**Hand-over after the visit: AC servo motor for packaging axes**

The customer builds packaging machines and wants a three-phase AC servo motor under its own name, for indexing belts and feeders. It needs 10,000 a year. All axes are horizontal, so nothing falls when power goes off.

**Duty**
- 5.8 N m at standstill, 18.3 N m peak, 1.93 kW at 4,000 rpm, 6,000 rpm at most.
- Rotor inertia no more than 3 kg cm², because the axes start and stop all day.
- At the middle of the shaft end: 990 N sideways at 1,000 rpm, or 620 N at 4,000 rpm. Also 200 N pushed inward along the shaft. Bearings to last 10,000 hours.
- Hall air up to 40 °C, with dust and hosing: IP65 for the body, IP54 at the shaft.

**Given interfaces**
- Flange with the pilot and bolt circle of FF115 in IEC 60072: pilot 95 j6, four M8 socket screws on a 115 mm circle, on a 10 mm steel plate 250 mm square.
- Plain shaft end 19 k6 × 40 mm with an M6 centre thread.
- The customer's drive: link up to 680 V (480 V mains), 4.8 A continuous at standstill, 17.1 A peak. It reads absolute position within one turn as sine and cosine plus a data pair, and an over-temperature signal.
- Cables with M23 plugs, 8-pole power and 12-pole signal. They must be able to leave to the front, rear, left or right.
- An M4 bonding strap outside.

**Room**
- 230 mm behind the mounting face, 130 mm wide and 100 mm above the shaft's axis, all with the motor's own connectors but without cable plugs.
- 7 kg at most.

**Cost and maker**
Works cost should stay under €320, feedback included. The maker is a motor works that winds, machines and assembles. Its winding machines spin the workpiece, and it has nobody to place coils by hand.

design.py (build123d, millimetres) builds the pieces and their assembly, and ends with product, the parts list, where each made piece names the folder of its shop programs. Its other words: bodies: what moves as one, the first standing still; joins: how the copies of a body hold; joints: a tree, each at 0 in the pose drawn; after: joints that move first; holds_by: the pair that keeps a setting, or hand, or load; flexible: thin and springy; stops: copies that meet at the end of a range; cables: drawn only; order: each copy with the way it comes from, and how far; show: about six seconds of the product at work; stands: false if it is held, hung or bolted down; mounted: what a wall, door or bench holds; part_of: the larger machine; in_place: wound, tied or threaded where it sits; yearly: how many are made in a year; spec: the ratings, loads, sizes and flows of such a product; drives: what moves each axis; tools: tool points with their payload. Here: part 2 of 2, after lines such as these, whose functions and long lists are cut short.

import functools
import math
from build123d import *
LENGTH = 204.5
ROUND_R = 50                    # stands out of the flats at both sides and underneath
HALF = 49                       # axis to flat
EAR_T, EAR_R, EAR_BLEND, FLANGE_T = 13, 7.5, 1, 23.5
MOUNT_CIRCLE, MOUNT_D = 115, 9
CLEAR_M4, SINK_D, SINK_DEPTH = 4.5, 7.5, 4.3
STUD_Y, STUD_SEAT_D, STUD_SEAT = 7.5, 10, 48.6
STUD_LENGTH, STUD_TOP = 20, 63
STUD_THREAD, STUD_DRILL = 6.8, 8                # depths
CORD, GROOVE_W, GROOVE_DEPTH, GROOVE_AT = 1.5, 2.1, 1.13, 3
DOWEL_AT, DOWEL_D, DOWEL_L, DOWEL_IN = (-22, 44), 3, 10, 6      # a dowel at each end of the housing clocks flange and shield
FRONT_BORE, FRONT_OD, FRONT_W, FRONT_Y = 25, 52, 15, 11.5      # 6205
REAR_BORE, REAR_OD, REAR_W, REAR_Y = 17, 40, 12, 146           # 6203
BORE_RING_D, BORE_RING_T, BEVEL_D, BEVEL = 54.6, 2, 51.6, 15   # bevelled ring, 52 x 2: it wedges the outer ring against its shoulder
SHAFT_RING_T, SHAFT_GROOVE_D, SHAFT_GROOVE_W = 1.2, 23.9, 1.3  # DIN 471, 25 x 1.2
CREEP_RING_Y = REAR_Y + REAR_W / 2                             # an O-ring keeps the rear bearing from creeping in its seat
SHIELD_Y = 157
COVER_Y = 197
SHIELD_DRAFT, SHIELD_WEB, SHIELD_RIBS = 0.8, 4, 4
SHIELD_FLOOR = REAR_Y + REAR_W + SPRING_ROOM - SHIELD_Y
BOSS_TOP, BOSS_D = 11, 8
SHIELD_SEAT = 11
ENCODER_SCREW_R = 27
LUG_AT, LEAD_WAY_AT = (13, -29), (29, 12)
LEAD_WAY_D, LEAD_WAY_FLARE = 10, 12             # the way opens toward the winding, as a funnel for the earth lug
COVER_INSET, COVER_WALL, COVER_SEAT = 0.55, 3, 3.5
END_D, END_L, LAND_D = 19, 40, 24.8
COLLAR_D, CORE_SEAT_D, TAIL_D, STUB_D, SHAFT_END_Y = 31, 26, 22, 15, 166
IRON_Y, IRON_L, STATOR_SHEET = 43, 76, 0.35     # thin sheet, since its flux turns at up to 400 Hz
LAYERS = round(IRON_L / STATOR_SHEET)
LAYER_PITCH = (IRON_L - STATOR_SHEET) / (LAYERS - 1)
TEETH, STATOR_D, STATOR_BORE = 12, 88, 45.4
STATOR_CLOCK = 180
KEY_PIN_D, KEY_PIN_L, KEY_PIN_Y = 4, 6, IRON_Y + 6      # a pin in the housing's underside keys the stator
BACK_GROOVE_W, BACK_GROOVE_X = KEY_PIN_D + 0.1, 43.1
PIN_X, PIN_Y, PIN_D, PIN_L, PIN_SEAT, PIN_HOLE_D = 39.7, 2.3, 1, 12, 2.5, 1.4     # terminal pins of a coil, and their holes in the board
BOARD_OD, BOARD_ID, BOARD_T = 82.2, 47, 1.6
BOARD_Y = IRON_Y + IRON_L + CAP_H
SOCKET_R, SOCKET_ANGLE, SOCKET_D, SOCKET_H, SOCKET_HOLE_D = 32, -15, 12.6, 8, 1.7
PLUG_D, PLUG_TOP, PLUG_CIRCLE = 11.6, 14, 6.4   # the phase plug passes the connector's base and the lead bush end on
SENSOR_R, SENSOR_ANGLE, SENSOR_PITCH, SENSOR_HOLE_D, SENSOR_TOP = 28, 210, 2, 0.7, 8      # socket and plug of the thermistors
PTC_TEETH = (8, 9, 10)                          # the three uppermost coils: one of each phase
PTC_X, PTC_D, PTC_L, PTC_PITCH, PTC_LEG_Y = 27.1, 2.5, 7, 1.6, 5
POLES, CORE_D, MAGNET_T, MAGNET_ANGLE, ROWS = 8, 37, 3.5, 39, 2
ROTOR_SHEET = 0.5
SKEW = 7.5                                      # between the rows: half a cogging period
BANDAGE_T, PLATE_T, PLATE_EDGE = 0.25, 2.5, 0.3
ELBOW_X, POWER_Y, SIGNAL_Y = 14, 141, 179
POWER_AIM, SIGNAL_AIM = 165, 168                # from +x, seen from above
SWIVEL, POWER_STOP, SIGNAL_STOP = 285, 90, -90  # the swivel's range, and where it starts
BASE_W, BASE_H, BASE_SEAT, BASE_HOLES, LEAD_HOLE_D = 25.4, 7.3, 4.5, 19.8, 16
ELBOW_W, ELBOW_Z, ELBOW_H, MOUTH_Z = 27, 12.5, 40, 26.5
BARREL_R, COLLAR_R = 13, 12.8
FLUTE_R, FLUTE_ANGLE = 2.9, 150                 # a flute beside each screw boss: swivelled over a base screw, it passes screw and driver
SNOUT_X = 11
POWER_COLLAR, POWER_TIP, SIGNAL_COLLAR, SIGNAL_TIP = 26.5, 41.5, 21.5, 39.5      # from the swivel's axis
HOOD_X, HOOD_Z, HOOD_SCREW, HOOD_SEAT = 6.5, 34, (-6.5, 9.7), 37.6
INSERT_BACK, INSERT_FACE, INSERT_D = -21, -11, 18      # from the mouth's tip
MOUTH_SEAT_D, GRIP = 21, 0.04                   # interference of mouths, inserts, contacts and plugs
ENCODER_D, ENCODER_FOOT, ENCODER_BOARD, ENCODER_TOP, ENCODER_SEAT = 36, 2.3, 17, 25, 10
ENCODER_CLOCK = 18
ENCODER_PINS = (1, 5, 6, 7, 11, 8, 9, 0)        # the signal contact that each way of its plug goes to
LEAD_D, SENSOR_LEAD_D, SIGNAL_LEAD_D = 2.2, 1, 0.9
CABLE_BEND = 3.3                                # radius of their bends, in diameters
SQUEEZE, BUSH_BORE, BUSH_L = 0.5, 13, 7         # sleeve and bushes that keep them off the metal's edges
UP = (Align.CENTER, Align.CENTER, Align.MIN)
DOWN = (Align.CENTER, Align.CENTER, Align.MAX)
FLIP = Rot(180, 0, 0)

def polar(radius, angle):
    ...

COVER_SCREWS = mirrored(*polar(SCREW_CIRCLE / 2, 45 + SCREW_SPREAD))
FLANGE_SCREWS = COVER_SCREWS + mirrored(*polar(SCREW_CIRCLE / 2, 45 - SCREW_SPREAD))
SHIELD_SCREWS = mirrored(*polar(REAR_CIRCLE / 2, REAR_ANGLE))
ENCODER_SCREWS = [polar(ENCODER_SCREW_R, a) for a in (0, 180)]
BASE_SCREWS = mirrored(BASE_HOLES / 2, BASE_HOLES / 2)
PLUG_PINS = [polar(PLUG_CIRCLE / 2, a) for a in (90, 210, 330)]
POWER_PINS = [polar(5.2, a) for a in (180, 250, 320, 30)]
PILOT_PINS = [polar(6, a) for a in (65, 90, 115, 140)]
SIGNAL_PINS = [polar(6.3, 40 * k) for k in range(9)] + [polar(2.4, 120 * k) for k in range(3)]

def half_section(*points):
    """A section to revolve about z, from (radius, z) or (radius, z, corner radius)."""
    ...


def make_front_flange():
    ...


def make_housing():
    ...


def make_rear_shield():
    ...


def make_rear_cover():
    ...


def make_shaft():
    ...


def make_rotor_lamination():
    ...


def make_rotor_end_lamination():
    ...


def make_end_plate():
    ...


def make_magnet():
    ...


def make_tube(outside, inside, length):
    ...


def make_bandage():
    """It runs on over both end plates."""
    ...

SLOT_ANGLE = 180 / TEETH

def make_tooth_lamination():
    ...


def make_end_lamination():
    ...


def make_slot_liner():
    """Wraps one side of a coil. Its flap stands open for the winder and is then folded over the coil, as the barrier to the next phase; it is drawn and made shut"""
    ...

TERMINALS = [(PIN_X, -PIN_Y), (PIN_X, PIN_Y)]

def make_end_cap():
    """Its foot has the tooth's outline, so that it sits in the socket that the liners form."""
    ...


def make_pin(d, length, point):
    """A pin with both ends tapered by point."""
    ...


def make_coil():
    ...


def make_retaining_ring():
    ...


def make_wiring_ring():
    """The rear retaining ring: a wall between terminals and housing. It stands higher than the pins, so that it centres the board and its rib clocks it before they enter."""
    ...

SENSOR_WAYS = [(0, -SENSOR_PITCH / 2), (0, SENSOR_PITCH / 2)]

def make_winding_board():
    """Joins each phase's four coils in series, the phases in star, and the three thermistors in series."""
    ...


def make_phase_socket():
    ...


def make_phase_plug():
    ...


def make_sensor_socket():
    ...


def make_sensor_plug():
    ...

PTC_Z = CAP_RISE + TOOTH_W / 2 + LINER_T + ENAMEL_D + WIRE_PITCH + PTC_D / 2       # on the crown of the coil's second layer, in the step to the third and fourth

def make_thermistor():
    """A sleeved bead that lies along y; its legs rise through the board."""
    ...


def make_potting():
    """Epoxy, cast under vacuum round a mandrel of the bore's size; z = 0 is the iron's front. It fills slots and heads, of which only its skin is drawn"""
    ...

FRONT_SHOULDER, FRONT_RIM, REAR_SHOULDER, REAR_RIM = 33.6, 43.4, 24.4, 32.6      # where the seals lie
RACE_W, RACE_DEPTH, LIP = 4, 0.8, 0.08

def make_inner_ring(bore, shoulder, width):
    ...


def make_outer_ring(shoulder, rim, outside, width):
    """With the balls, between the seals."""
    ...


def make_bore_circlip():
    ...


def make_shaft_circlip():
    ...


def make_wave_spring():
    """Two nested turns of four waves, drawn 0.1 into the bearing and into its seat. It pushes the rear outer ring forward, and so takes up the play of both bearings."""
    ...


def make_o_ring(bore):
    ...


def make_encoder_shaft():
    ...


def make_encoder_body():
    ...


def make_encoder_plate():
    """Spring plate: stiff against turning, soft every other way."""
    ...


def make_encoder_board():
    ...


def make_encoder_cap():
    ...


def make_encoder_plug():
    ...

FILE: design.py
# ---------------------------------------------------------------- M23 elbows: they swivel about z, the mouth points along x

def make_elbow_base():
    """Its stops let the mouth point from 0 to SWIVEL degrees."""
    with BuildPart() as base:
        with BuildSketch():
            RectangleRounded(BASE_W, BASE_W, 2.5)
        extrude(amount=BASE_H)
        chamfer(base.edges().group_by(Axis.Z)[-1], 0.6)
        with Locations(*[(x * 1.2, y * 1.2, BASE_SEAT) for x, y in BASE_SCREWS]):
            Cylinder(5.8, BASE_H, align=UP, mode=Mode.SUBTRACT)
        revolve(half_section((0, BASE_SEAT), (10.7, BASE_SEAT), (10.7, ELBOW_Z), (9, ELBOW_Z), (9, 14), (7.9, 14), (7.9, 16), (9, 16), (9, 18), (9.5, 18), (9, 19.3), (0, 19.3)), Axis.Z)
        revolve(half_section((9.2, ELBOW_Z - 1.5), (11, ELBOW_Z - 1.5), (11, ELBOW_Z), (9.2, ELBOW_Z)).rotate(Axis.Z, -10), Axis.Z, SWIVEL + 20, mode=Mode.SUBTRACT)
        revolve(half_section((9.2, 0), (11.3, 0), (11.3, GROOVE_DEPTH), (9.2, GROOVE_DEPTH)), Axis.Z, mode=Mode.SUBTRACT)
        Hole(6.5)
        with Locations(*BASE_SCREWS):
            Hole(1.6)
    return base.part


@functools.cache
def elbow_shell(collar, tip):
    screw_x, screw_y = HOOD_SCREW
    boss_r, high = 3.4, ELBOW_H - ELBOW_Z
    with BuildPart() as shell:
        with BuildSketch(Plane.XY.offset(ELBOW_Z)) as plan:
            with BuildLine():
                ThreePointArc((screw_x, screw_y + boss_r), (screw_x - boss_r, screw_y), (screw_x, screw_y - boss_r))
                TangentArc((SNOUT_X, ELBOW_W / 2), (screw_x, screw_y + boss_r), tangent=(-1, 0))
                mirror(about=Plane.XZ)
                Line((screw_x, screw_y - boss_r), (screw_x, boss_r - screw_y))
                Line((SNOUT_X, ELBOW_W / 2), (SNOUT_X, -ELBOW_W / 2))
            make_face()
            Circle(BARREL_R)
            split(bisect_by=Plane.YZ.offset(SNOUT_X), keep=Keep.BOTTOM)
            fillet([v for v in plan.vertices() if v.X < screw_x - 1 and abs(v.Y) > 1], 1)
        extrude(amount=high)
        rims = shell.edges().group_by(Axis.Z)
        fillet([e for e in rims[0] + rims[-1] if e.center().X < SNOUT_X - 0.1], 2)
        # Snout, from square to round
        for share, narrower, corner in ((0, 0, 2), (0.5, 0.1, 3), (1, 1, COLLAR_R - 0.3)):
            with BuildSketch(Plane.YZ.offset(SNOUT_X + share * (collar - SNOUT_X))):
                with Locations((0, ELBOW_Z + high / 2 + narrower * (MOUTH_Z - ELBOW_Z - high / 2))):
                    RectangleRounded(ELBOW_W + narrower * (2 * COLLAR_R - ELBOW_W), high + narrower * (2 * COLLAR_R - high), corner)
        loft()
        with Locations(*[polar(math.hypot(*BASE_SCREWS[0]), side * FLUTE_ANGLE) for side in (1, -1)]):
            Cylinder(FLUTE_R, ELBOW_H, align=UP, mode=Mode.SUBTRACT)
        # Journal, and the way for the leads
        revolve(half_section((0, ELBOW_Z), (9.04, ELBOW_Z), (9.04, 17.9), (9.6, 17.9), (9.6, HOOD_Z + 1), (0, HOOD_Z + 1)), Axis.Z, mode=Mode.SUBTRACT)
        for radius, start in ((7, 0), (8.5, SNOUT_X + 1), ((MOUTH_SEAT_D - GRIP) / 2, tip + INSERT_BACK)):
            with Locations(Plane.YZ * Pos(0, MOUTH_Z, start)):
                Cylinder(radius, collar, align=UP, mode=Mode.SUBTRACT)
    return shell.part


def barrel_room(gap):
    """What belongs to the upright barrel; the rest of the shell is the hood."""
    with BuildPart() as room:
        with BuildSketch(Plane.XZ) as side:
            with Locations((HOOD_X + gap, HOOD_Z)):
                Rectangle(ELBOW_H, ELBOW_H, align=Align.MAX)
            fillet(side.vertices().group_by(Axis.X)[-1].sort_by(Axis.Y)[-1], 10)
        extrude(amount=ELBOW_W, both=True)
        Cylinder(11, 19.5, align=UP)
    return room.part


def make_elbow_barrel():
    x, y = HOOD_SCREW
    with BuildPart() as barrel:
        add(elbow_shell(POWER_COLLAR, POWER_TIP))
        add(barrel_room(0), mode=Mode.INTERSECT)
        revolve(half_section((9.4, ELBOW_Z - 1.3), (10.7, ELBOW_Z - 1.3), (10.7, ELBOW_Z), (9.4, ELBOW_Z)).rotate(Axis.Z, -10), Axis.Z, 20)     # stop lug
        with Locations((x, y, HOOD_Z), (x, -y, HOOD_Z)):
            Hole(1.25, 7)
    return barrel.part


def make_elbow_hood(collar, tip):
    x, y = HOOD_SCREW
    with BuildPart() as hood:
        add(elbow_shell(collar, tip))
        add(barrel_room(0.4), mode=Mode.SUBTRACT)
        with Locations((x, y, ELBOW_H), (x, -y, ELBOW_H)):
            Hole(1.35)
        with Locations((x - 1, y + 1, HOOD_SEAT), (x - 1, -y - 1, HOOD_SEAT)):      # open seats of the screw heads
            Cylinder(4.4, ELBOW_H, align=UP, mode=Mode.SUBTRACT)
    return hood.part


def mouth(*outside):
    """A threaded sleeve with its tip at z = 0; its back lies in the hood."""
    with BuildPart() as sleeve:
        revolve(half_section((INSERT_D / 2, INSERT_BACK), (MOUTH_SEAT_D / 2, INSERT_BACK), (MOUTH_SEAT_D / 2, outside[0][1]), *outside, (10.45, 0), (9.7, 0),
                             (9.7, INSERT_FACE), (INSERT_D / 2, INSERT_FACE)), Axis.Z)
        with Locations((9.7, 0, INSERT_FACE)):      # key
            Box(1.6, 2, 9, align=UP)
    return sleeve.part


def crests(start, count):
    """The outline of an M23 x 1 thread."""
    return [(11.5 if k % 2 else 10.95, start + k / 2) for k in range(2 * count + 1)]


def make_power_mouth():
    collar = POWER_COLLAR - POWER_TIP
    return mouth((11.5, collar), (11.5, collar + 2.5), *crests(collar + 3, 6), (10.95, -0.5))


def make_signal_mouth():
    collar = SIGNAL_COLLAR - SIGNAL_TIP
    return mouth(*[(r, collar + z) for r, z in ((11.5, 0), (11.5, 1.5), (10.6, 1.5), (10.6, 3.5), (11.3, 3.5), (11.3, 7))], *crests(collar + 7.5, 10))


def make_insert(*patterns):
    with BuildPart() as insert:
        with BuildSketch(Plane.XY.offset(INSERT_BACK)):
            Circle((INSERT_D + GRIP) / 2)
            for spots, d in patterns:
                with Locations(*spots):
                    Circle((d - GRIP) / 2, mode=Mode.SUBTRACT)
        extrude(amount=INSERT_FACE - INSERT_BACK)
    return insert.part


CRIMP_END = INSERT_BACK - 3


def make_contact(d):
    """A pin of diameter d with its crimp barrel."""
    with BuildPart() as contact:
        revolve(half_section((0, CRIMP_END), (d / 2 + 0.4, CRIMP_END), (d / 2 + 0.4, INSERT_FACE), (d / 2, INSERT_FACE), (d / 2, -3, d / 3), (0, -3)), Axis.Z)
    return contact.part


# ---------------------------------------------------------------- fasteners

def make_cap_screw(d, length):
    head, key = {3: (5.5, 2.5), 4: (7, 3)}[d]
    with BuildPart() as screw:
        revolve(half_section((0, -length), (0.39 * d, -length), (d / 2, 0.12 * d - length), (d / 2, 0), (head / 2, 0), (head / 2, 0.9 * d), (0.45 * head, d), (0, d)), Axis.Z)
        with BuildSketch(Plane.XY.offset(d)):
            RegularPolygon(key / 2, 6, major_radius=False)
        extrude(amount=-0.55 * d, mode=Mode.SUBTRACT)
    return screw.part


def make_pan_screw(d, length):
    head, high = {2.5: (5, 2.1), 3: (5.6, 2.4)}[d]
    with BuildPart() as screw:
        revolve(half_section((0, -length), (0.39 * d, -length), (d / 2, 0.12 * d - length), (d / 2, 0), (head / 2, 0), (head / 2, high, 0.55 * high), (0, high)), Axis.Z)
        with BuildSketch(Plane.XY.offset(high)):
            Rectangle(d, 0.25 * d)
            Rectangle(0.25 * d, d)
        extrude(amount=-0.55 * high, mode=Mode.SUBTRACT)
    return screw.part


def make_earth_stud():
    with BuildPart() as stud:
        Cylinder(2, STUD_LENGTH, align=DOWN)
        chamfer(stud.edges().filter_by(GeomType.CIRCLE), 0.45)
        with BuildSketch():
            RegularPolygon(1, 6, major_radius=False)
        extrude(amount=-2.5, mode=Mode.SUBTRACT)
    return stud.part


NUT_H, WASHER_T, LOCK_T, LUG_T = 3.2, 0.8, 0.5, 0.8
LUG_CRIMP = (12.5, 0, 1.9)


def make_nut():
    with BuildPart() as nut:
        with BuildSketch():
            RegularPolygon(3.5, 6, major_radius=False)
        extrude(amount=NUT_H)
        revolve(half_section((2, 0), (3.45, 0), (4.2, 0.55), (4.2, NUT_H - 0.55), (3.45, NUT_H), (2, NUT_H)), Axis.Z, mode=Mode.INTERSECT)
    return nut.part


def make_toothed_washer():
    with BuildPart() as washer:
        with BuildSketch():
            Circle(4)
            Circle(2.15, mode=Mode.SUBTRACT)
            with PolarLocations(4, 10):
                Rectangle(1.8, 1, mode=Mode.SUBTRACT)
        extrude(amount=LOCK_T)
    return washer.part


def make_earth_lug():
    with BuildPart() as lug:
        with BuildSketch():
            Circle(4)
            Rectangle(9, 3.6, align=(Align.MIN, Align.CENTER))
            Circle(2.15, mode=Mode.SUBTRACT)
        extrude(amount=LUG_T)
        with Locations(LUG_CRIMP):
            Cylinder(1.8, 6, rotation=(0, 90, 0), align=DOWN)
    return lug.part


def make_lead_sleeve():
    """Grips the earth lead where it passes the shield's floor, and keeps the motor's dust from the encoder; its slit is left out"""
    top = LEAD_WAY_D / 2
    with BuildPart() as sleeve:
        revolve(half_section((LEAD_D / 2, 1.5), (top + 1, 1.5), (top + 1, 0), (top + SQUEEZE, 0), (top + SQUEEZE, -2), (top - 0.5, -SHIELD_WEB), (LEAD_D / 2, -SHIELD_WEB)), Axis.Z)
    return sleeve.part


# ---------------------------------------------------------------- places

MOTOR = Plane(origin=(0, 0, ROUND_R), x_dir=(-1, 0, 0), z_dir=(0, 1, 0)).location
TOP_Z = ROUND_R + HALF
POWER_AT, SIGNAL_AT = (-ELBOW_X, POWER_Y, TOP_Z), (ELBOW_X, SIGNAL_Y, TOP_Z)
POWER, SIGNAL = Pos(POWER_AT) * Rot(0, 0, POWER_AIM), Pos(SIGNAL_AT) * Rot(0, 0, SIGNAL_AIM)
POWER_MOUTH, SIGNAL_MOUTH = (elbow * Pos(tip, 0, MOUTH_Z) * Rot(0, 90, 0) for elbow, tip in ((POWER, POWER_TIP), (SIGNAL, SIGNAL_TIP)))
LUG_AIM = 45


def along(y, angle=0, spot=(0, 0)):
    """A place on the motor's axis, y behind the mounting face."""
    return MOTOR * Rot(0, 0, angle) * Pos(*spot, y)


def tooth(k, z=0):
    return along(IRON_Y + z, STATOR_CLOCK + 2 * SLOT_ANGLE * k)


def on_stud(height, angle=0):
    return Pos(0, STUD_Y, ROUND_R + STUD_SEAT + height) * Rot(0, 0, angle)


SOCKET = along(BOARD_Y + BOARD_T, STATOR_CLOCK + SOCKET_ANGLE, (SOCKET_R, 0))
SENSOR = along(BOARD_Y + BOARD_T, STATOR_CLOCK + SENSOR_ANGLE, (SENSOR_R, 0))
ENCODER = along(SHAFT_END_Y, ENCODER_CLOCK)
LUG = along(SHIELD_Y + BOSS_TOP + LOCK_T, 0, LUG_AT) * Rot(0, 0, LUG_AIM)
ROTOR_ROWS = [along(IRON_Y), along(IRON_Y + IRON_L) * FLIP]
MAGNET_PLACES = [row * Rot(0, 0, 360 / POLES * k - SKEW / 2) for row in ROTOR_ROWS for k in range(POLES)]
ROW_LAYERS = round(IRON_L / ROWS / ROTOR_SHEET)

if __name__ == "__main__":
    tooth_lamination, end_lamination = make_tooth_lamination(), make_end_lamination()
    rotor_lamination, rotor_end_lamination = make_rotor_lamination(), make_rotor_end_lamination()
    terminal_pin, dowel, thermistor = make_pin(PIN_D, PIN_L, 0.35), make_pin(DOWEL_D, DOWEL_L, 0.3), make_thermistor()
    end_cap, slot_liner, coil, magnet, end_plate = make_end_cap(), make_slot_liner(), make_coil(), make_magnet(), make_end_plate()
    elbow_base, elbow_barrel = make_elbow_base(), make_elbow_barrel()
    big_pin, small_pin, swivel_seal, base_seal, rear_seal = make_contact(2), make_contact(1), make_o_ring(15), make_o_ring(19), make_o_ring(82)
    flange_screw, shield_screw, cover_screw, plate_screw = make_cap_screw(4, 30), make_cap_screw(4, 20), make_cap_screw(4, 12), make_cap_screw(3, 6)
    base_screw, hood_screw, lead_bush = make_pan_screw(3, 8), make_pan_screw(2.5, 8), make_tube(LEAD_HOLE_D + SQUEEZE, BUSH_BORE, BUSH_L)
    nut, washer, toothed_washer = make_nut(), make_tube(9, 4.3, WASHER_T), make_toothed_washer()
    assembly = Compound(children=[
        along(0) * make_front_flange(),  # Front flange-1
        along(FLANGE_T) * make_housing(),  # Housing-1
        along(SHIELD_Y) * make_rear_shield(),  # Rear shield-1
        along(COVER_Y) * make_rear_cover(),  # Rear cover-1
        along(FLANGE_T + GROOVE_AT) * make_o_ring(85),  # Flange seal-1
        *[along(y - GROOVE_AT) * rear_seal for y in (SHIELD_Y, COVER_Y)],  # Rear seal
        *[along(SINK_DEPTH, 0, spot) * FLIP * flange_screw for spot in FLANGE_SCREWS],  # Flange screw
        *[along(SHIELD_Y + SHIELD_SEAT, 0, spot) * shield_screw for spot in SHIELD_SCREWS],  # Shield screw
        *[along(COVER_Y + COVER_SEAT, 0, spot) * cover_screw for spot in COVER_SCREWS],  # Cover screw
        *[along(y, 0, DOWEL_AT) * dowel for y in (FLANGE_T + DOWEL_IN - DOWEL_L, SHIELD_Y - DOWEL_IN)],  # Dowel
        Pos(0, KEY_PIN_Y, ROUND_R - BACK_GROOVE_X - 0.05 - KEY_PIN_L) * make_pin(KEY_PIN_D, KEY_PIN_L, 0.2),  # Key pin-1
        *[tooth(k, i * LAYER_PITCH) * tooth_lamination for k in range(TEETH) for i in range(LAYERS - 1)],  # Stator lamination
        *[tooth(k, IRON_L - STATOR_SHEET) * end_lamination for k in range(TEETH)],  # Stator end lamination
        *[place * end_cap for k in range(TEETH) for place in (tooth(k) * FLIP, tooth(k, IRON_L))],  # End cap
        *[tooth(k, IRON_L + PIN_SEAT) * Pos(spot) * terminal_pin for k in range(TEETH) for spot in TERMINALS],  # Terminal pin
        *[tooth(k, IRON_L / 2) * side * slot_liner for k in range(TEETH) for side in (Pos(), FLIP)],  # Slot liner
        *[tooth(k) * coil for k in range(TEETH)],  # Stator coil
        tooth(0) * FLIP * make_retaining_ring(),  # Retaining ring-1
        tooth(0, IRON_L) * make_wiring_ring(),  # Wiring ring-1
        along(BOARD_Y, STATOR_CLOCK) * make_winding_board(),  # Winding board-1
        SOCKET * make_phase_socket(),  # Phase socket-1
        SOCKET * make_phase_plug(),  # Phase plug-1
        *[tooth(k, IRON_L + PTC_Z) * Pos(PTC_X, 0) * thermistor for k in PTC_TEETH],  # Thermistor
        SENSOR * make_sensor_socket(),  # Sensor socket-1
        SENSOR * make_sensor_plug(),  # Sensor plug-1
        tooth(0) * make_potting(),  # Potting-1
        along(0) * make_shaft(),  # Shaft-1
        *[row * Pos(0, 0, i * ROTOR_SHEET) * rotor_lamination for row in ROTOR_ROWS for i in range(ROW_LAYERS - 1)],  # Rotor lamination
        *[row * Pos(0, 0, IRON_L / ROWS - ROTOR_SHEET) * rotor_end_lamination for row in ROTOR_ROWS],  # Rotor end lamination
        *[along(y) * end_plate for y in (IRON_Y - PLATE_T, IRON_Y + IRON_L)],  # Rotor end plate
        *[place * magnet for place in MAGNET_PLACES],  # Rotor magnet
        along(IRON_Y - PLATE_T + PLATE_EDGE) * make_bandage(),  # Rotor bandage-1
        along(FRONT_Y) * make_inner_ring(FRONT_BORE, FRONT_SHOULDER, FRONT_W),  # Front bearing inner ring-1
        along(FRONT_Y) * make_outer_ring(FRONT_SHOULDER, FRONT_RIM, FRONT_OD, FRONT_W),  # Front bearing outer ring-1
        along(FRONT_Y) * make_tube(FRONT_RIM, FRONT_SHOULDER - 2 * LIP, 0.3),  # Front bearing seal-1
        along(REAR_Y) * make_inner_ring(REAR_BORE, REAR_SHOULDER, REAR_W),  # Rear bearing inner ring-1
        along(REAR_Y) * make_outer_ring(REAR_SHOULDER, REAR_RIM, REAR_OD, REAR_W),  # Rear bearing outer ring-1
        along(FRONT_Y - BORE_RING_T, 252) * make_bore_circlip(),  # Bore circlip-1
        along(FRONT_Y - SHAFT_RING_T, 270) * make_shaft_circlip(),  # Shaft circlip-1
        along(REAR_Y + REAR_W) * make_wave_spring(),  # Wave spring-1
        along(CREEP_RING_Y) * make_o_ring(REAR_OD),  # Creep ring-1
        along(SHAFT_END_Y) * make_encoder_shaft(),  # Encoder shaft-1
        along(SHAFT_END_Y + ENCODER_SEAT) * make_cap_screw(4, 25),  # Encoder screw-1
        ENCODER * make_encoder_body(),  # Encoder body-1
        along(SHAFT_END_Y) * make_encoder_plate(),  # Encoder spring plate-1
        ENCODER * make_encoder_board(),  # Encoder board-1
        ENCODER * make_encoder_cap(),  # Encoder cap-1
        ENCODER * make_encoder_plug(),  # Encoder plug-1
        *[along(SHAFT_END_Y + ENCODER_FOOT, 0, spot) * plate_screw for spot in ENCODER_SCREWS],  # Plate screw
        Pos(POWER_AT) * Rot(0, 0, POWER_STOP) * elbow_base,  # Power base-1
        POWER * Pos(0, 0, 15) * swivel_seal,  # Power swivel seal-1
        POWER * elbow_barrel,  # Power barrel-1
        POWER * make_elbow_hood(POWER_COLLAR, POWER_TIP),  # Power hood-1
        POWER_MOUTH * make_power_mouth(),  # Power mouth-1
        POWER_MOUTH * make_insert((POWER_PINS, 2.8), (PILOT_PINS, 1.8)),  # Power insert-1
        *[POWER_MOUTH * Pos(spot) * big_pin for spot in POWER_PINS],  # Power contact
        *[POWER_MOUTH * Pos(spot) * small_pin for spot in PILOT_PINS],  # Pilot contact
        Pos(SIGNAL_AT) * Rot(0, 0, SIGNAL_STOP) * elbow_base,  # Signal base-1
        SIGNAL * Pos(0, 0, 15) * swivel_seal,  # Signal swivel seal-1
        SIGNAL * elbow_barrel,  # Signal barrel-1
        SIGNAL * make_elbow_hood(SIGNAL_COLLAR, SIGNAL_TIP),  # Signal hood-1
        SIGNAL_MOUTH * make_signal_mouth(),  # Signal mouth-1
        SIGNAL_MOUTH * make_insert((SIGNAL_PINS, 1.8)),  # Signal insert-1
        *[SIGNAL_MOUTH * Pos(spot) * small_pin for spot in SIGNAL_PINS],  # Signal contact
        *[elbow * Pos(HOOD_SCREW[0], side * HOOD_SCREW[1], HOOD_SEAT) * hood_screw for elbow in (POWER, SIGNAL) for side in (1, -1)],  # Hood screw
        *[Pos(at) * FLIP * lead_bush for at in (POWER_AT, SIGNAL_AT)],  # Lead bush
        *[Pos(at) * Pos(0, 0, GROOVE_DEPTH / 2) * base_seal for at in (POWER_AT, SIGNAL_AT)],  # Base seal
        *[Pos(at) * Pos(*spot, BASE_SEAT) * base_screw for at in (POWER_AT, SIGNAL_AT) for spot in BASE_SCREWS],  # Base screw
        on_stud(STUD_TOP - STUD_SEAT) * make_earth_stud(),  # Earth stud-1
        *[place * toothed_washer for place in (on_stud(0), LUG * Pos(0, 0, -LOCK_T))],  # Toothed washer
        *[on_stud(LOCK_T + NUT_H + k * WASHER_T) * washer for k in range(2)],  # Earth washer
        on_stud(LOCK_T + NUT_H + 2 * WASHER_T) * make_tube(9, 4.3, LOCK_T),  # Spring washer-1
        *[place * nut for place in (on_stud(LOCK_T, -20), on_stud(2 * LOCK_T + NUT_H + 2 * WASHER_T, -5))],  # Earth nut
        along(SHIELD_Y + SHIELD_FLOOR + SHIELD_WEB, 0, LEAD_WAY_AT) * make_lead_sleeve(),  # Lead sleeve-1
        LUG * make_earth_lug(),  # Earth lug-1
        LUG * Pos(0, 0, LUG_T) * make_cap_screw(4, 8),  # Lug screw-1
    ])


# ---------------------------------------------------------------- product

def copies(name, count, first=1):
    return [f"{name}-{k}" for k in range(first, first + count)]


def point(place, x=0, y=0, z=0):
    return [round(v, 2) for v in (place * Pos(x, y, z)).position]


def heading(place, x, y, z):
    return [round(v, 3) for v in (place * Pos(x, y, z)).position - place.position]


def thread(male, d, pitch, start, end):
    return {"male": male, "d": d, "pitch": pitch, "from": start, "to": end}


def put(names, way=None, travel=0):
    names = [names] if isinstance(names, str) else names
    return {"put": names, "from": way, "travel": travel} if way else {"put": names}


def each(names, way, travel):
    return [put(name, way, travel) for name in names]


FRONT, REAR, ABOVE, BELOW = [0, -1, 0], [0, 1, 0], [0, 0, 1], [0, 0, -1]


def stack(kind, k, layers):
    """The layers of a tooth's or the rotor's stack k, in the order of stamping."""
    return copies(f"{kind} lamination", layers - 1, (layers - 1) * k + 1) + [f"{kind} end lamination-{k + 1}"]


def tooth_parts(k):
    return stack("Stator", k, LAYERS), *[copies(name, 2, 2 * k + 1) for name in ("End cap", "Slot liner", "Terminal pin")], f"Stator coil-{k + 1}"


def tooth_steps(k):
    """A stack leaves the die whole; its layers are listed one by one"""
    layers, caps, liners, pins, coil = tooth_parts(k)
    return {"group": f"tooth {k + 1}", "steps": [
        put(layers[0]), *each(layers[1:], REAR, 1),
        put(liners[0], heading(tooth(k), 0, 1, 0), 15), put(liners[1], heading(tooth(k), 0, -1, 0), 15),
        put(caps[0], FRONT, 15), put(caps[1], REAR, 15), put(pins, REAR, 15), {"put": [coil], "in_place": "wound"}]}


def beside(name, k):
    """Tooth k, or the half ring that starts with it, comes square on to the tongue of the tooth before."""
    return put(name, heading(tooth(k), *polar(1, 90 - SLOT_ANGLE), 0), 30)


def half_ring_steps(first):
    return {"group": f"half ring {2 * first // TEETH + 1}", "steps": [put(f"@tooth {first + 1}"), *[beside(f"@tooth {k + 1}", k) for k in range(first + 1, first + TEETH // 2)]]}


def tooth_joins(k):
    """Interlocks hold the layers until the potting bonds them, and with them caps, rings, liners and coil."""
    layers, caps, liners, pins, coil = tooth_parts(k)
    return [*[[a, b, "glue"] for a, b in zip(layers, layers[1:])],
            [caps[0], layers[0], "glue"], [caps[1], layers[-1], "glue"], ["Retaining ring-1", layers[0], "glue"], ["Wiring ring-1", layers[-1], "glue"],
            *[[liner, layers[(LAYERS - 1) // 2], "glue"] for liner in liners],
            *[[coil, liner, "glue"] for liner in liners], ["Potting-1", caps[0], "glue"],
            *[join for pin in pins for join in ([pin, caps[1], "press"], [coil, pin, "weld"], [pin, "Winding board-1", "solder"])],     # the weld burns the enamel off
            [layers[-1], "Housing-1", "glue"]]


def elbow_parts(kind, contacts):
    """The parts that swivel."""
    return [f"{kind} {part}-1" for part in ("barrel", "hood", "mouth", "insert")] + contacts


def elbow_joins(hood, mouth, insert, *contacts):
    return [[mouth, hood, "press"], [insert, mouth, "press"], *[[contact, insert, "press"] for contact in contacts]]


def elbow_pieces(kind, unit):
    hood_threads = [thread(False, 2.5, 0.45, [HOOD_SCREW[0], side * HOOD_SCREW[1], HOOD_Z], [HOOD_SCREW[0], side * HOOD_SCREW[1], HOOD_Z - 7]) for side in (1, -1)]
    return {f"{kind} base": {"bought": unit, "material": "zinc", "finish": BLACK, "grams": 26},
            f"{kind} swivel seal": {"bought": unit, "material": "rubber FKM", "finish": "black rubber", "grams": 0.2},
            f"{kind} barrel": {"bought": unit, "material": "zinc", "finish": BLACK, "grams": 30, "threads": hood_threads},
            f"{kind} hood": {"bought": unit, "material": "zinc", "finish": BLACK, "grams": 45},
            f"{kind} mouth": {"bought": unit, "material": "brass C360", "finish": "nickel", "grams": 18,
                              "threads": [thread(True, 23, 1, [0, 0, -0.5], [0, 0, -10.5])], "hosted": True},      # the nut of the machine's cable goes on to it
            f"{kind} insert": {"bought": unit, "material": "PBT-GF30 V0", "finish": "black plastic", "grams": 3.5},
            f"{kind} contact": {"bought": unit, "material": "brass C360", "finish": "gold", "grams": 0.9 if kind == "Power" else 0.3}}


def elbow_steps(kind, parts, k):
    """The bought elbow, with its four screws standing in its base."""
    return {"group": f"{kind.lower()} connector", "steps": [
        put([f"{kind} base-1", f"{kind} swivel seal-1"]), put(copies("Base screw", 4, 4 * k + 1), ABOVE, 22), put(parts, ABOVE, 15), put(copies("Hood screw", 2, 2 * k + 1), ABOVE, 12)]}


def through_elbow(kind, pin, d):
    """A lead from its contact's crimp barrel round one bend, and down through the swivel and the motor's wall."""
    elbow, tip = {"power": (POWER, POWER_MOUTH), "signal": (SIGNAL, SIGNAL_MOUTH)}[kind]
    x, y, z, bend, inward = 0.6 * pin[0], 0.8 * pin[1], MOUTH_Z - pin[0], CABLE_BEND * d, heading(tip, 0, 0, -1)
    return [[f"{kind} elbow", point(tip, *pin, CRIMP_END), inward], [f"{kind} elbow", point(elbow, x + bend, y, z), inward],
            [f"{kind} elbow", point(elbow, x, y, z - bend), BELOW], ["frame", point(elbow, x, y, 1 - BUSH_L), BELOW]]


def round_the_rotor(radius, angle, y):
    """A lead's way, counter-clockwise seen from the rear, clear of what turns."""
    return ["frame", point(along(y, angle), radius), heading(along(y, angle), 0, 1, 0)]


def phase_lead(k, colour):
    """The three run side by side round the potting's collar, and each drops into its way of the plug through a quarter bend."""
    (x, y), bend = PLUG_PINS[k], CABLE_BEND * LEAD_D
    return {"d": LEAD_D, "finish": f"{colour} plastic", "through": [
        *through_elbow("power", POWER_PINS[k], LEAD_D), round_the_rotor(SOCKET_R, 98, POWER_Y + 1 + 5 * k),
        ["frame", point(SOCKET, x, y - bend, PLUG_TOP + bend), heading(SOCKET, 0, 1, 0)], ["frame", point(SOCKET, x, y, PLUG_TOP), FRONT]]}


def earth_lead():
    return {"d": LEAD_D, "finish": "#9ab800 plastic", "through": [
        *through_elbow("power", POWER_PINS[3], LEAD_D), *[["frame", point(along(SHIELD_Y + z), *LEAD_WAY_AT), REAR] for z in (-2, BOSS_TOP - 2)],
        ["frame", point(along(SHIELD_Y + BOSS_TOP + 9), ENCODER_SCREW_R + 3, 2), BELOW], ["frame", point(LUG, *LUG_CRIMP), heading(LUG, -1, 0, 0)]]}


def thermistor_lead(k):
    return {"d": SENSOR_LEAD_D, "finish": "blue plastic", "through": [
        *through_elbow("power", PILOT_PINS[k], SENSOR_LEAD_D),
        ["frame", point(along(POWER_Y + 5, 45), SENSOR_R + 3 - 2 * k), heading(along(0, 45), 0, -1, 0)], ["frame", point(SENSOR, *SENSOR_WAYS[k], SENSOR_TOP), FRONT]]}


def encoder_lead(k, colour):
    way, pin = 1.25 * (k - 3.5), SIGNAL_PINS[ENCODER_PINS[k]]
    return {"d": SIGNAL_LEAD_D, "finish": f"{colour} plastic", "through": [
        *through_elbow("signal", pin, SIGNAL_LEAD_D),
        ["frame", point(ENCODER, way - 2, 32, ENCODER_BOARD + 1 + k % 2), heading(ENCODER, 0.3, -1, 0.5)],
        ["frame", point(ENCODER, way, 21, ENCODER_BOARD + 3.3), heading(ENCODER, 0, -1, 0)]]}


BLACK = "#0c0c10 gloss paint"
POWER_UNIT = "M23 power connector, 8 pins, angled, swivelling, 630 V 28 A, IP67"
SIGNAL_UNIT = "M23 signal connector, 12 pins, angled, swivelling, 160 V 7 A, IP67"
ENCODER_UNIT = "single-turn sine/cosine encoder SKS36, 128 periods, tapered shaft, 7 to 12 V 60 mA"
ROTOR_STACKS = [stack("Rotor", row, ROW_LAYERS) for row in range(ROWS)]
THERMISTORS = copies("Thermistor", len(PTC_TEETH))
ROTOR_IRON, MAGNETS = sum(ROTOR_STACKS, []), copies("Rotor magnet", ROWS * POLES)
POWER_PARTS = elbow_parts("Power", copies("Power contact", len(POWER_PINS)) + copies("Pilot contact", len(PILOT_PINS)))
SIGNAL_PARTS = elbow_parts("Signal", copies("Signal contact", len(SIGNAL_PINS)))
ENCODER_PARTS = [f"Encoder {part}-1" for part in ("shaft", "body", "spring plate", "board", "cap")]

product = {
    "name": "AC servo motor, 100 mm flange, 5.8 N m",
    "yearly": 10000,
    "pieces": {
        "Front flange": {"folder": "front_flange", "material": "aluminium A356", "finish": "aluminium",
                         "threads": [thread(False, 4, 0.7, [0, STUD_SEAT, STUD_Y], [0, STUD_SEAT - STUD_THREAD, STUD_Y])]},
        "Housing": {"folder": "housing", "material": "aluminium 6063-T6", "finish": BLACK},
        "Rear shield": {"folder": "rear_shield", "material": "aluminium A356", "finish": BLACK},
        "Rear cover": {"folder": "rear_cover", "material": "aluminium A380", "finish": BLACK},
        "Shaft": {"folder": "shaft", "material": "steel C45", "finish": "steel"},
        "Stator lamination": {"folder": "stator_lamination", "material": "electrical steel M270-35A", "finish": "steel"},
        "Stator end lamination": {"folder": "stator_end_lamination", "material": "electrical steel M270-35A", "finish": "steel"},

        "Rotor lamination": {"folder": "rotor_lamination", "material": "electrical steel M400-50A", "finish": "steel"},
        "Rotor end lamination": {"folder": "rotor_end_lamination", "material": "electrical steel M400-50A", "finish": "steel"},
        "Rotor end plate": {"folder": "rotor_end_plate", "material": "stainless steel 303", "finish": "stainless steel"},
        "End cap": {"folder": "end_cap", "material": "PPS-GF40", "finish": "#8a7355 plastic"},
        "Slot liner": {"folder": "slot_liner", "material": "aramid paper", "finish": "white plastic"},
        "Stator coil": {"folder": "stator_coil", "material": "copper", "finish": "copper", "flexible": True},       # enamelled wire, stiff once potted
        "Retaining ring": {"folder": "retaining_ring", "material": "PPS-GF40", "finish": "#8a7355 plastic"},
        "Wiring ring": {"folder": "wiring_ring", "material": "PPS-GF40", "finish": "#8a7355 plastic"},
        "Winding board": {"folder": "winding_board", "material": "FR4", "finish": "green plastic"},
        "Rotor magnet": {"bought": "NdFeB arc magnet N48SH, R22 x r18.5 x 39 degrees x 37.6, nickel-plated", "finish": "nickel", "grams": 13},
        "Rotor bandage": {"bought": "glass-fibre banding tape with epoxy, 0.25 thick, class H", "finish": "#c9b970 plastic", "grams": 5},
        "Potting": {"bought": "filled epoxy potting resin, class F, 1 W/mK", "finish": "#5a2a20 plastic", "grams": 180},      # the whole fill of 110 cm3
        "Terminal pin": {"bought": "pointed terminal pin 1 x 12 with a knurled foot, tinned", "material": "copper", "finish": "tin", "grams": 0.1},
        "Dowel": {"bought": "ISO2338 3x10"},
        "Key pin": {"bought": "ISO2338 4x6"},       # sealed by its press fit and the stator's adhesive
        "Front bearing inner ring": {"bought": "BEARING 6205"},
        "Front bearing outer ring": {"bought": "BEARING 6205"},
        "Front bearing seal": {"bought": "low-friction RSL seal, comes in the 6205-2RSL", "material": "rubber NBR", "finish": "black rubber", "grams": 0.3},
        "Rear bearing inner ring": {"bought": "BEARING 6203"},
        "Rear bearing outer ring": {"bought": "BEARING 6203"},
        "Bore circlip": {"bought": "bevelled circlip for a bore, 52 x 2, 15 degrees", "material": "spring steel", "finish": "blackened steel", "grams": 9, "flexible": True},
        "Shaft circlip": {"bought": "circlip DIN 471 25 x 1.2", "material": "spring steel", "finish": "blackened steel", "grams": 2, "flexible": True},
        "Wave spring": {"bought": "nested wave spring for a 40 bearing, two turns, 3.6 free, 240 N at 2", "material": "spring steel", "finish": "steel", "grams": 2.5, "flexible": True},
        "Encoder shaft": {"bought": ENCODER_UNIT, "material": "stainless steel 303", "finish": "stainless steel", "grams": 10},
        "Encoder body": {"bought": ENCODER_UNIT, "material": "aluminium 6061-T6", "finish": "aluminium", "grams": 45},
        "Encoder spring plate": {"bought": ENCODER_UNIT, "material": "stainless spring steel 301", "finish": "stainless steel", "grams": 3},
        "Encoder board": {"bought": ENCODER_UNIT, "material": "FR4", "finish": "green plastic", "grams": 4},
        "Encoder cap": {"bought": ENCODER_UNIT, "material": "PBT-GF30", "finish": "dark grey plastic", "grams": 3},
        "Encoder plug": {"bought": "keyed crimp plug, 8 ways, 1.25 pitch, 125 C", "material": "PA6-GF30", "finish": "white plastic", "grams": 0.5},
        "Phase socket": {"bought": "keyed round board header, 3 pins at 5.5, 630 V 12 A, 20 A peak, 155 C", "material": "PPS-GF40", "finish": "#8a7355 plastic", "grams": 1.3},
        "Phase plug": {"bought": "keyed round crimp plug, 3 ways at 5.5, 630 V 12 A, 20 A peak, 155 C", "material": "PPS-GF40", "finish": "#8a7355 plastic", "grams": 2},
        "Thermistor": {"bought": "PTC thermistor DIN 44081, 145 C, sleeved for 2.5 kV", "finish": "blue plastic", "grams": 0.2},       # three in series: a triplet to DIN 44082
        "Sensor socket": {"bought": "keyed board header, 2 pins at 2.0, 155 C", "material": "PPS-GF40", "finish": "#8a7355 plastic", "grams": 0.2},
        "Sensor plug": {"bought": "keyed crimp plug, 2 ways at 2.0, 155 C", "material": "PPS-GF40", "finish": "#8a7355 plastic", "grams": 0.2},
        **elbow_pieces("Power", POWER_UNIT),
        "Pilot contact": {"bought": POWER_UNIT, "material": "brass C360", "finish": "gold", "grams": 0.3},
        **elbow_pieces("Signal", SIGNAL_UNIT),
        "Flange seal": {"bought": "ORING 85x1.5", "material": "rubber FKM"},
        "Rear seal": {"bought": "ORING 82x1.5", "material": "rubber FKM"},
        "Creep ring": {"bought": "ORING 40x1.5", "material": "rubber FKM"},
        "Base seal": {"bought": "ORING 19x1.5", "material": "rubber FKM"},
        # Screws and stud are set with thread locker, and the hood screws come with the elbows; neither is listed
        "Flange screw": {"bought": "ISO4762 M4x30", "finish": "zinc steel"},
        "Shield screw": {"bought": "ISO4762 M4x20", "finish": "zinc steel"},
        "Cover screw": {"bought": "ISO4762 M4x12", "finish": "zinc steel"},
        "Encoder screw": {"bought": "ISO4762 M4x25"},
        "Plate screw": {"bought": "ISO4762 M3x6"},
        "Lug screw": {"bought": "ISO4762 M4x8"},
        "Base screw": {"bought": "ISO7045 M3x8", "finish": BLACK},
        "Hood screw": {"bought": "ISO7045 M2.5x8", "finish": BLACK},
        "Earth stud": {"bought": "ISO4026 M4x20", "finish": "zinc steel"},
        "Earth nut": {"bought": "ISO4032 M4", "finish": "zinc steel"},
        "Earth washer": {"bought": "ISO7089 M4", "finish": "zinc steel"},
        "Spring washer": {"bought": "DIN137 M4", "finish": "zinc steel"},       # curved when free, drawn pressed flat
        "Toothed washer": {"bought": "toothed washer DIN 6797 A 4.3", "material": "spring steel", "finish": "zinc steel", "grams": 0.1},
        "Lead sleeve": {"bought": "slit cable sleeve for a hole of 10, bore 2.2", "material": "silicone", "finish": "black rubber", "grams": 0.6},
        "Lead bush": {"bought": f"silicone tube 16.5 x 13, cut to {BUSH_L}", "material": "silicone", "finish": "black rubber", "grams": 0.8},
        "Earth lug": {"bought": "crimp ring terminal DIN 46234 4-2.5", "material": "copper", "finish": "tin", "grams": 0.8},
    },
    "bodies": {
        "frame": ["Housing-1"],
        "rotor": ["Shaft-1", *ROTOR_IRON, *MAGNETS, *copies("Rotor end plate", 2), "Rotor bandage-1", "Front bearing inner ring-1",
                  "Rear bearing inner ring-1", "Shaft circlip-1", "Encoder shaft-1", "Encoder screw-1"],
        "power elbow": POWER_PARTS + copies("Hood screw", 2),
        "signal elbow": SIGNAL_PARTS + copies("Hood screw", 2, 3),
    },
    "joins": [
        *[join for k in range(TEETH) for join in tooth_joins(k)],
        *[["Potting-1", name, "glue"] for name in ("Housing-1", "Winding board-1")],
        *[[name, "Winding board-1", "solder"] for name in ("Phase socket-1", "Sensor socket-1", *THERMISTORS)],
        *[[name, "Housing-1", "press"] for name in ("Dowel-1", "Dowel-2", "Key pin-1")],
        *elbow_joins(*POWER_PARTS[1:]), *elbow_joins(*SIGNAL_PARTS[1:]),
        ["Phase plug-1", "Phase socket-1", "press"], ["Sensor plug-1", "Sensor socket-1", "press"], ["Encoder plug-1", "Encoder board-1", "press"],      # the plugs also latch
        *[[a, b, "glue"] for layers in ROTOR_STACKS for a, b in zip(layers, layers[1:])],       # interlocked, and bonded by the magnets' adhesive
        *[[name, "Shaft-1", "press"] for name in ROTOR_IRON + copies("Rotor end plate", 2) + ["Front bearing inner ring-1", "Rear bearing inner ring-1"]],
        *[[name, f"Rotor end plate-{k // POLES + 1}", "glue"] for k, name in enumerate(MAGNETS)],
        *[["Rotor bandage-1", name, "glue"] for name in MAGNETS + copies("Rotor end plate", 2)],
        ["Front bearing outer ring-1", "Front flange-1", "press"], ["Front bearing seal-1", "Front bearing outer ring-1", "press"],
        ["Lead sleeve-1", "Rear shield-1", "press"], ["Lead bush-1", "Housing-1", "press"], ["Lead bush-2", "Rear shield-1", "press"],
        ["Bore circlip-1", "Front flange-1", "snap"], ["Shaft circlip-1", "Shaft-1", "snap"], ["Wave spring-1", "Rear shield-1", "snap"],
    ],
    "joints": [
        {"name": "shaft", "type": "hinge", "on": "frame", "moves": "rotor", "at": point(along(FRONT_Y + FRONT_W / 2)), "axis": FRONT},
        {"name": "signal swivel", "type": "hinge", "on": "frame", "moves": "signal elbow", "at": point(SIGNAL, z=15), "axis": ABOVE,
         "range": [SIGNAL_STOP - SIGNAL_AIM, SIGNAL_STOP + SWIVEL - SIGNAL_AIM], "after": {"power swivel": 180 - POWER_AIM}, "holds_by": ["Signal swivel seal-1", "Signal barrel-1"]},
        {"name": "power swivel", "type": "hinge", "on": "frame", "moves": "power elbow", "at": point(POWER, z=15), "axis": ABOVE,
         "range": [POWER_STOP - POWER_AIM, POWER_STOP + SWIVEL - POWER_AIM], "after": {"signal swivel": 90 - SIGNAL_AIM}, "holds_by": ["Power swivel seal-1", "Power barrel-1"]},
    ],
    "stops": [{"joint": f"{kind.lower()} swivel", "at": stop + end - aim, "between": [f"{kind} barrel-1", f"{kind} base-1"]}
              for kind, stop, aim in (("Power", POWER_STOP, POWER_AIM), ("Signal", SIGNAL_STOP, SIGNAL_AIM)) for end in (0, SWIVEL)],
    # All twelve coils and sixteen magnets drive; 5.8 N m is the torque at stall, which falls to 4.6 at 4000 rpm
    "drives": [{"joint": "shaft", "by": ["Stator coil-1", "Rotor magnet-1"], "rated": 5.8, "peak": 18.3, "speed": 36000, "brake": False}],
    "tools": [{"on": "Shaft-1", "at": point(along(-END_L / 2)), "payload_kg": 63}],
    # Supplies, all from the servo drive, which is not part of the motor and also holds the stop circuit (safe torque off):
    #   U, V, W      link of up to 680 V, 4.8 A at stall, 17.1 A peak: power contacts, 1.5 mm2 leads, phase plug, winding board, terminal pins, twelve coils in star
    #   earth        leading power contact, 1.5 mm2 lead, lug on the rear shield; the stud on the flange takes the machine's bonding strap
    #   thermistors  2.5 V sensing input: two pilot contacts, 0.25 mm2 leads, sensor plug, winding board, one bead on each phase (two more contacts are for a brake, which this type lacks)
    #   encoder      7 to 12 V, 60 mA: signal contacts for supply, ground, sine, cosine, their references and the data pair, 0.14 mm2 leads, encoder plug
    # The leads are sleeved and tied in bundles, with a loose turn for the swivels; they are drawn singly by the short way
    "cables": [*[phase_lead(k, colour) for k, colour in enumerate(("black", "brown", "grey"))], earth_lead(), *[thermistor_lead(k) for k in range(2)],
               *[encoder_lead(k, colour) for k, colour in enumerate(("red", "blue", "white", "brown", "pink", "black", "grey", "green"))]],
    # Each elbow goes on whole, with its leads and their plugs: these go through the bush one after the other, the largest first.
    # It is then swivelled so that a flute stands over each base screw in turn, for the driver. The parts of elbows and front bearing are listed in steps
    "order": [
        *[tooth_steps(k) for k in range(TEETH)], half_ring_steps(0), half_ring_steps(TEETH // 2),
        {"group": "board", "steps": [put("Winding board-1"), put(["Phase socket-1", "Sensor socket-1"], REAR, 15), put(THERMISTORS, FRONT, 15)]},
        {"group": "stator", "steps": [
            put("@half ring 1"), beside("@half ring 2", TEETH // 2),
            put("Retaining ring-1", FRONT, 20), put("Wiring ring-1", REAR, 20), put("@board", REAR, 15)]},
        {"group": "front", "steps": [
            put("Front flange-1"), put(["Front bearing outer ring-1", "Front bearing inner ring-1"], FRONT, 35), put("Front bearing seal-1", FRONT, 20),
            put("Bore circlip-1", FRONT, 20), put("Flange seal-1", REAR, 10)]},
        *[{"group": f"rotor stack {row + 1}", "steps": [put(layers[0]), *each(layers[1:], heading(ROTOR_ROWS[row], 0, 0, 1), 1)]} for row, layers in enumerate(ROTOR_STACKS)],
        {"group": "rotor", "steps": [
            put("Shaft-1"), *each(["Rotor end plate-1", "@rotor stack 1", "@rotor stack 2", "Rotor end plate-2"], REAR, 130),
            *[put(name, heading(place, 1, 0, 0), 10) for name, place in zip(MAGNETS, MAGNET_PLACES)],
            {"put": ["Rotor bandage-1"], "in_place": "wound"},
            put(["Rear bearing inner ring-1", "Rear bearing outer ring-1"], REAR, 25), put("@front", FRONT, 75), put("Shaft circlip-1", FRONT, 55)]},
        {"group": "shield", "steps": [put("Rear shield-1"), put("Rear seal-1", FRONT, 15), put("Wave spring-1", FRONT, 20), put("Creep ring-1", FRONT, 20)]},
        {"group": "cover", "steps": [put("Rear cover-1"), put("Rear seal-2", FRONT, 10)]},
        elbow_steps("Power", POWER_PARTS, 0), elbow_steps("Signal", SIGNAL_PARTS, 1),
        {"group": "housing", "steps": [put("Housing-1"), put("Key pin-1", BELOW, 15)]},
        put("@stator"), put("@housing", REAR, 120), {"put": ["Potting-1"], "in_place": "poured"},
        put("Dowel-1", FRONT, 15), put("Dowel-2", REAR, 15),
        put("Lead bush-1", ABOVE, 12), put("Base seal-1", ABOVE, 10), put("@power connector", ABOVE, 15), put(["Phase plug-1", "Sensor plug-1"], REAR, 30),
        # The rotor goes in between centres while the rear is open. The jig's rear centre stays in the encoder's taper until the shield, threaded over it and over the earth lead, is home.
        put("@rotor", FRONT, 175), put(copies("Flange screw", 8), FRONT, 40),
        put("@shield", REAR, 25), put(copies("Shield screw", 4), REAR, 55),
        put("Lead sleeve-1", REAR, 45), put("Toothed washer-2", REAR, 35), put("Earth lug-1", REAR, 35), put("Lug screw-1", REAR, 40),
        put(ENCODER_PARTS, REAR, 45), put("Encoder screw-1", REAR, 50), put(copies("Plate screw", 2), REAR, 40),
        put("Lead bush-2", ABOVE, 12), put("Base seal-2", ABOVE, 10), put("@signal connector", ABOVE, 15),
        {"put": ["Encoder plug-1"], "path": [heading(ENCODER, 0, 9, 0), [0, 20, 0]]},
        put("@cover", REAR, 15), put(copies("Cover screw", 4), REAR, 20),
        *each(["Earth stud-1", "Toothed washer-1", "Earth nut-1", "Earth washer-1", "Earth washer-2", "Spring washer-1", "Earth nut-2"], ABOVE, 20),
    ],
    "show": [{"move": {"signal swivel": -75}, "seconds": 0.8}, {"move": {"power swivel": 105}, "seconds": 1},
             {"move": {"shaft": 1080}, "seconds": 2}, {"move": {"shaft": 990}, "seconds": 0.5}, {"move": {"shaft": 0}, "seconds": 1.7}],
    "stands": False,
    "mounted": ["Front flange-1"],
    "part_of": "machine axis",
    "spec": {"size": [None, LENGTH + END_L, TOP_Z + ELBOW_H], "grams": 5900, "volts": 480, "watts": 1930, "ip": 54,      # at the shaft; the body is IP65
             "mates": [["Front flange-1", f"PCD {MOUNT_CIRCLE}"], ["Shaft-1", "M6"], ["Power mouth-1", "M23x1"], ["Signal mouth-1", "M23x1"]],
             "loads": [{"on": "Shaft-1", "newtons": 990, "way": BELOW, "at": point(along(-END_L / 2))},       # at 1000 rpm
                       {"on": "Shaft-1", "newtons": 200, "way": REAR, "at": point(along(-END_L))}, {"joint": "shaft", "newton_metres": 18.3}]},
}
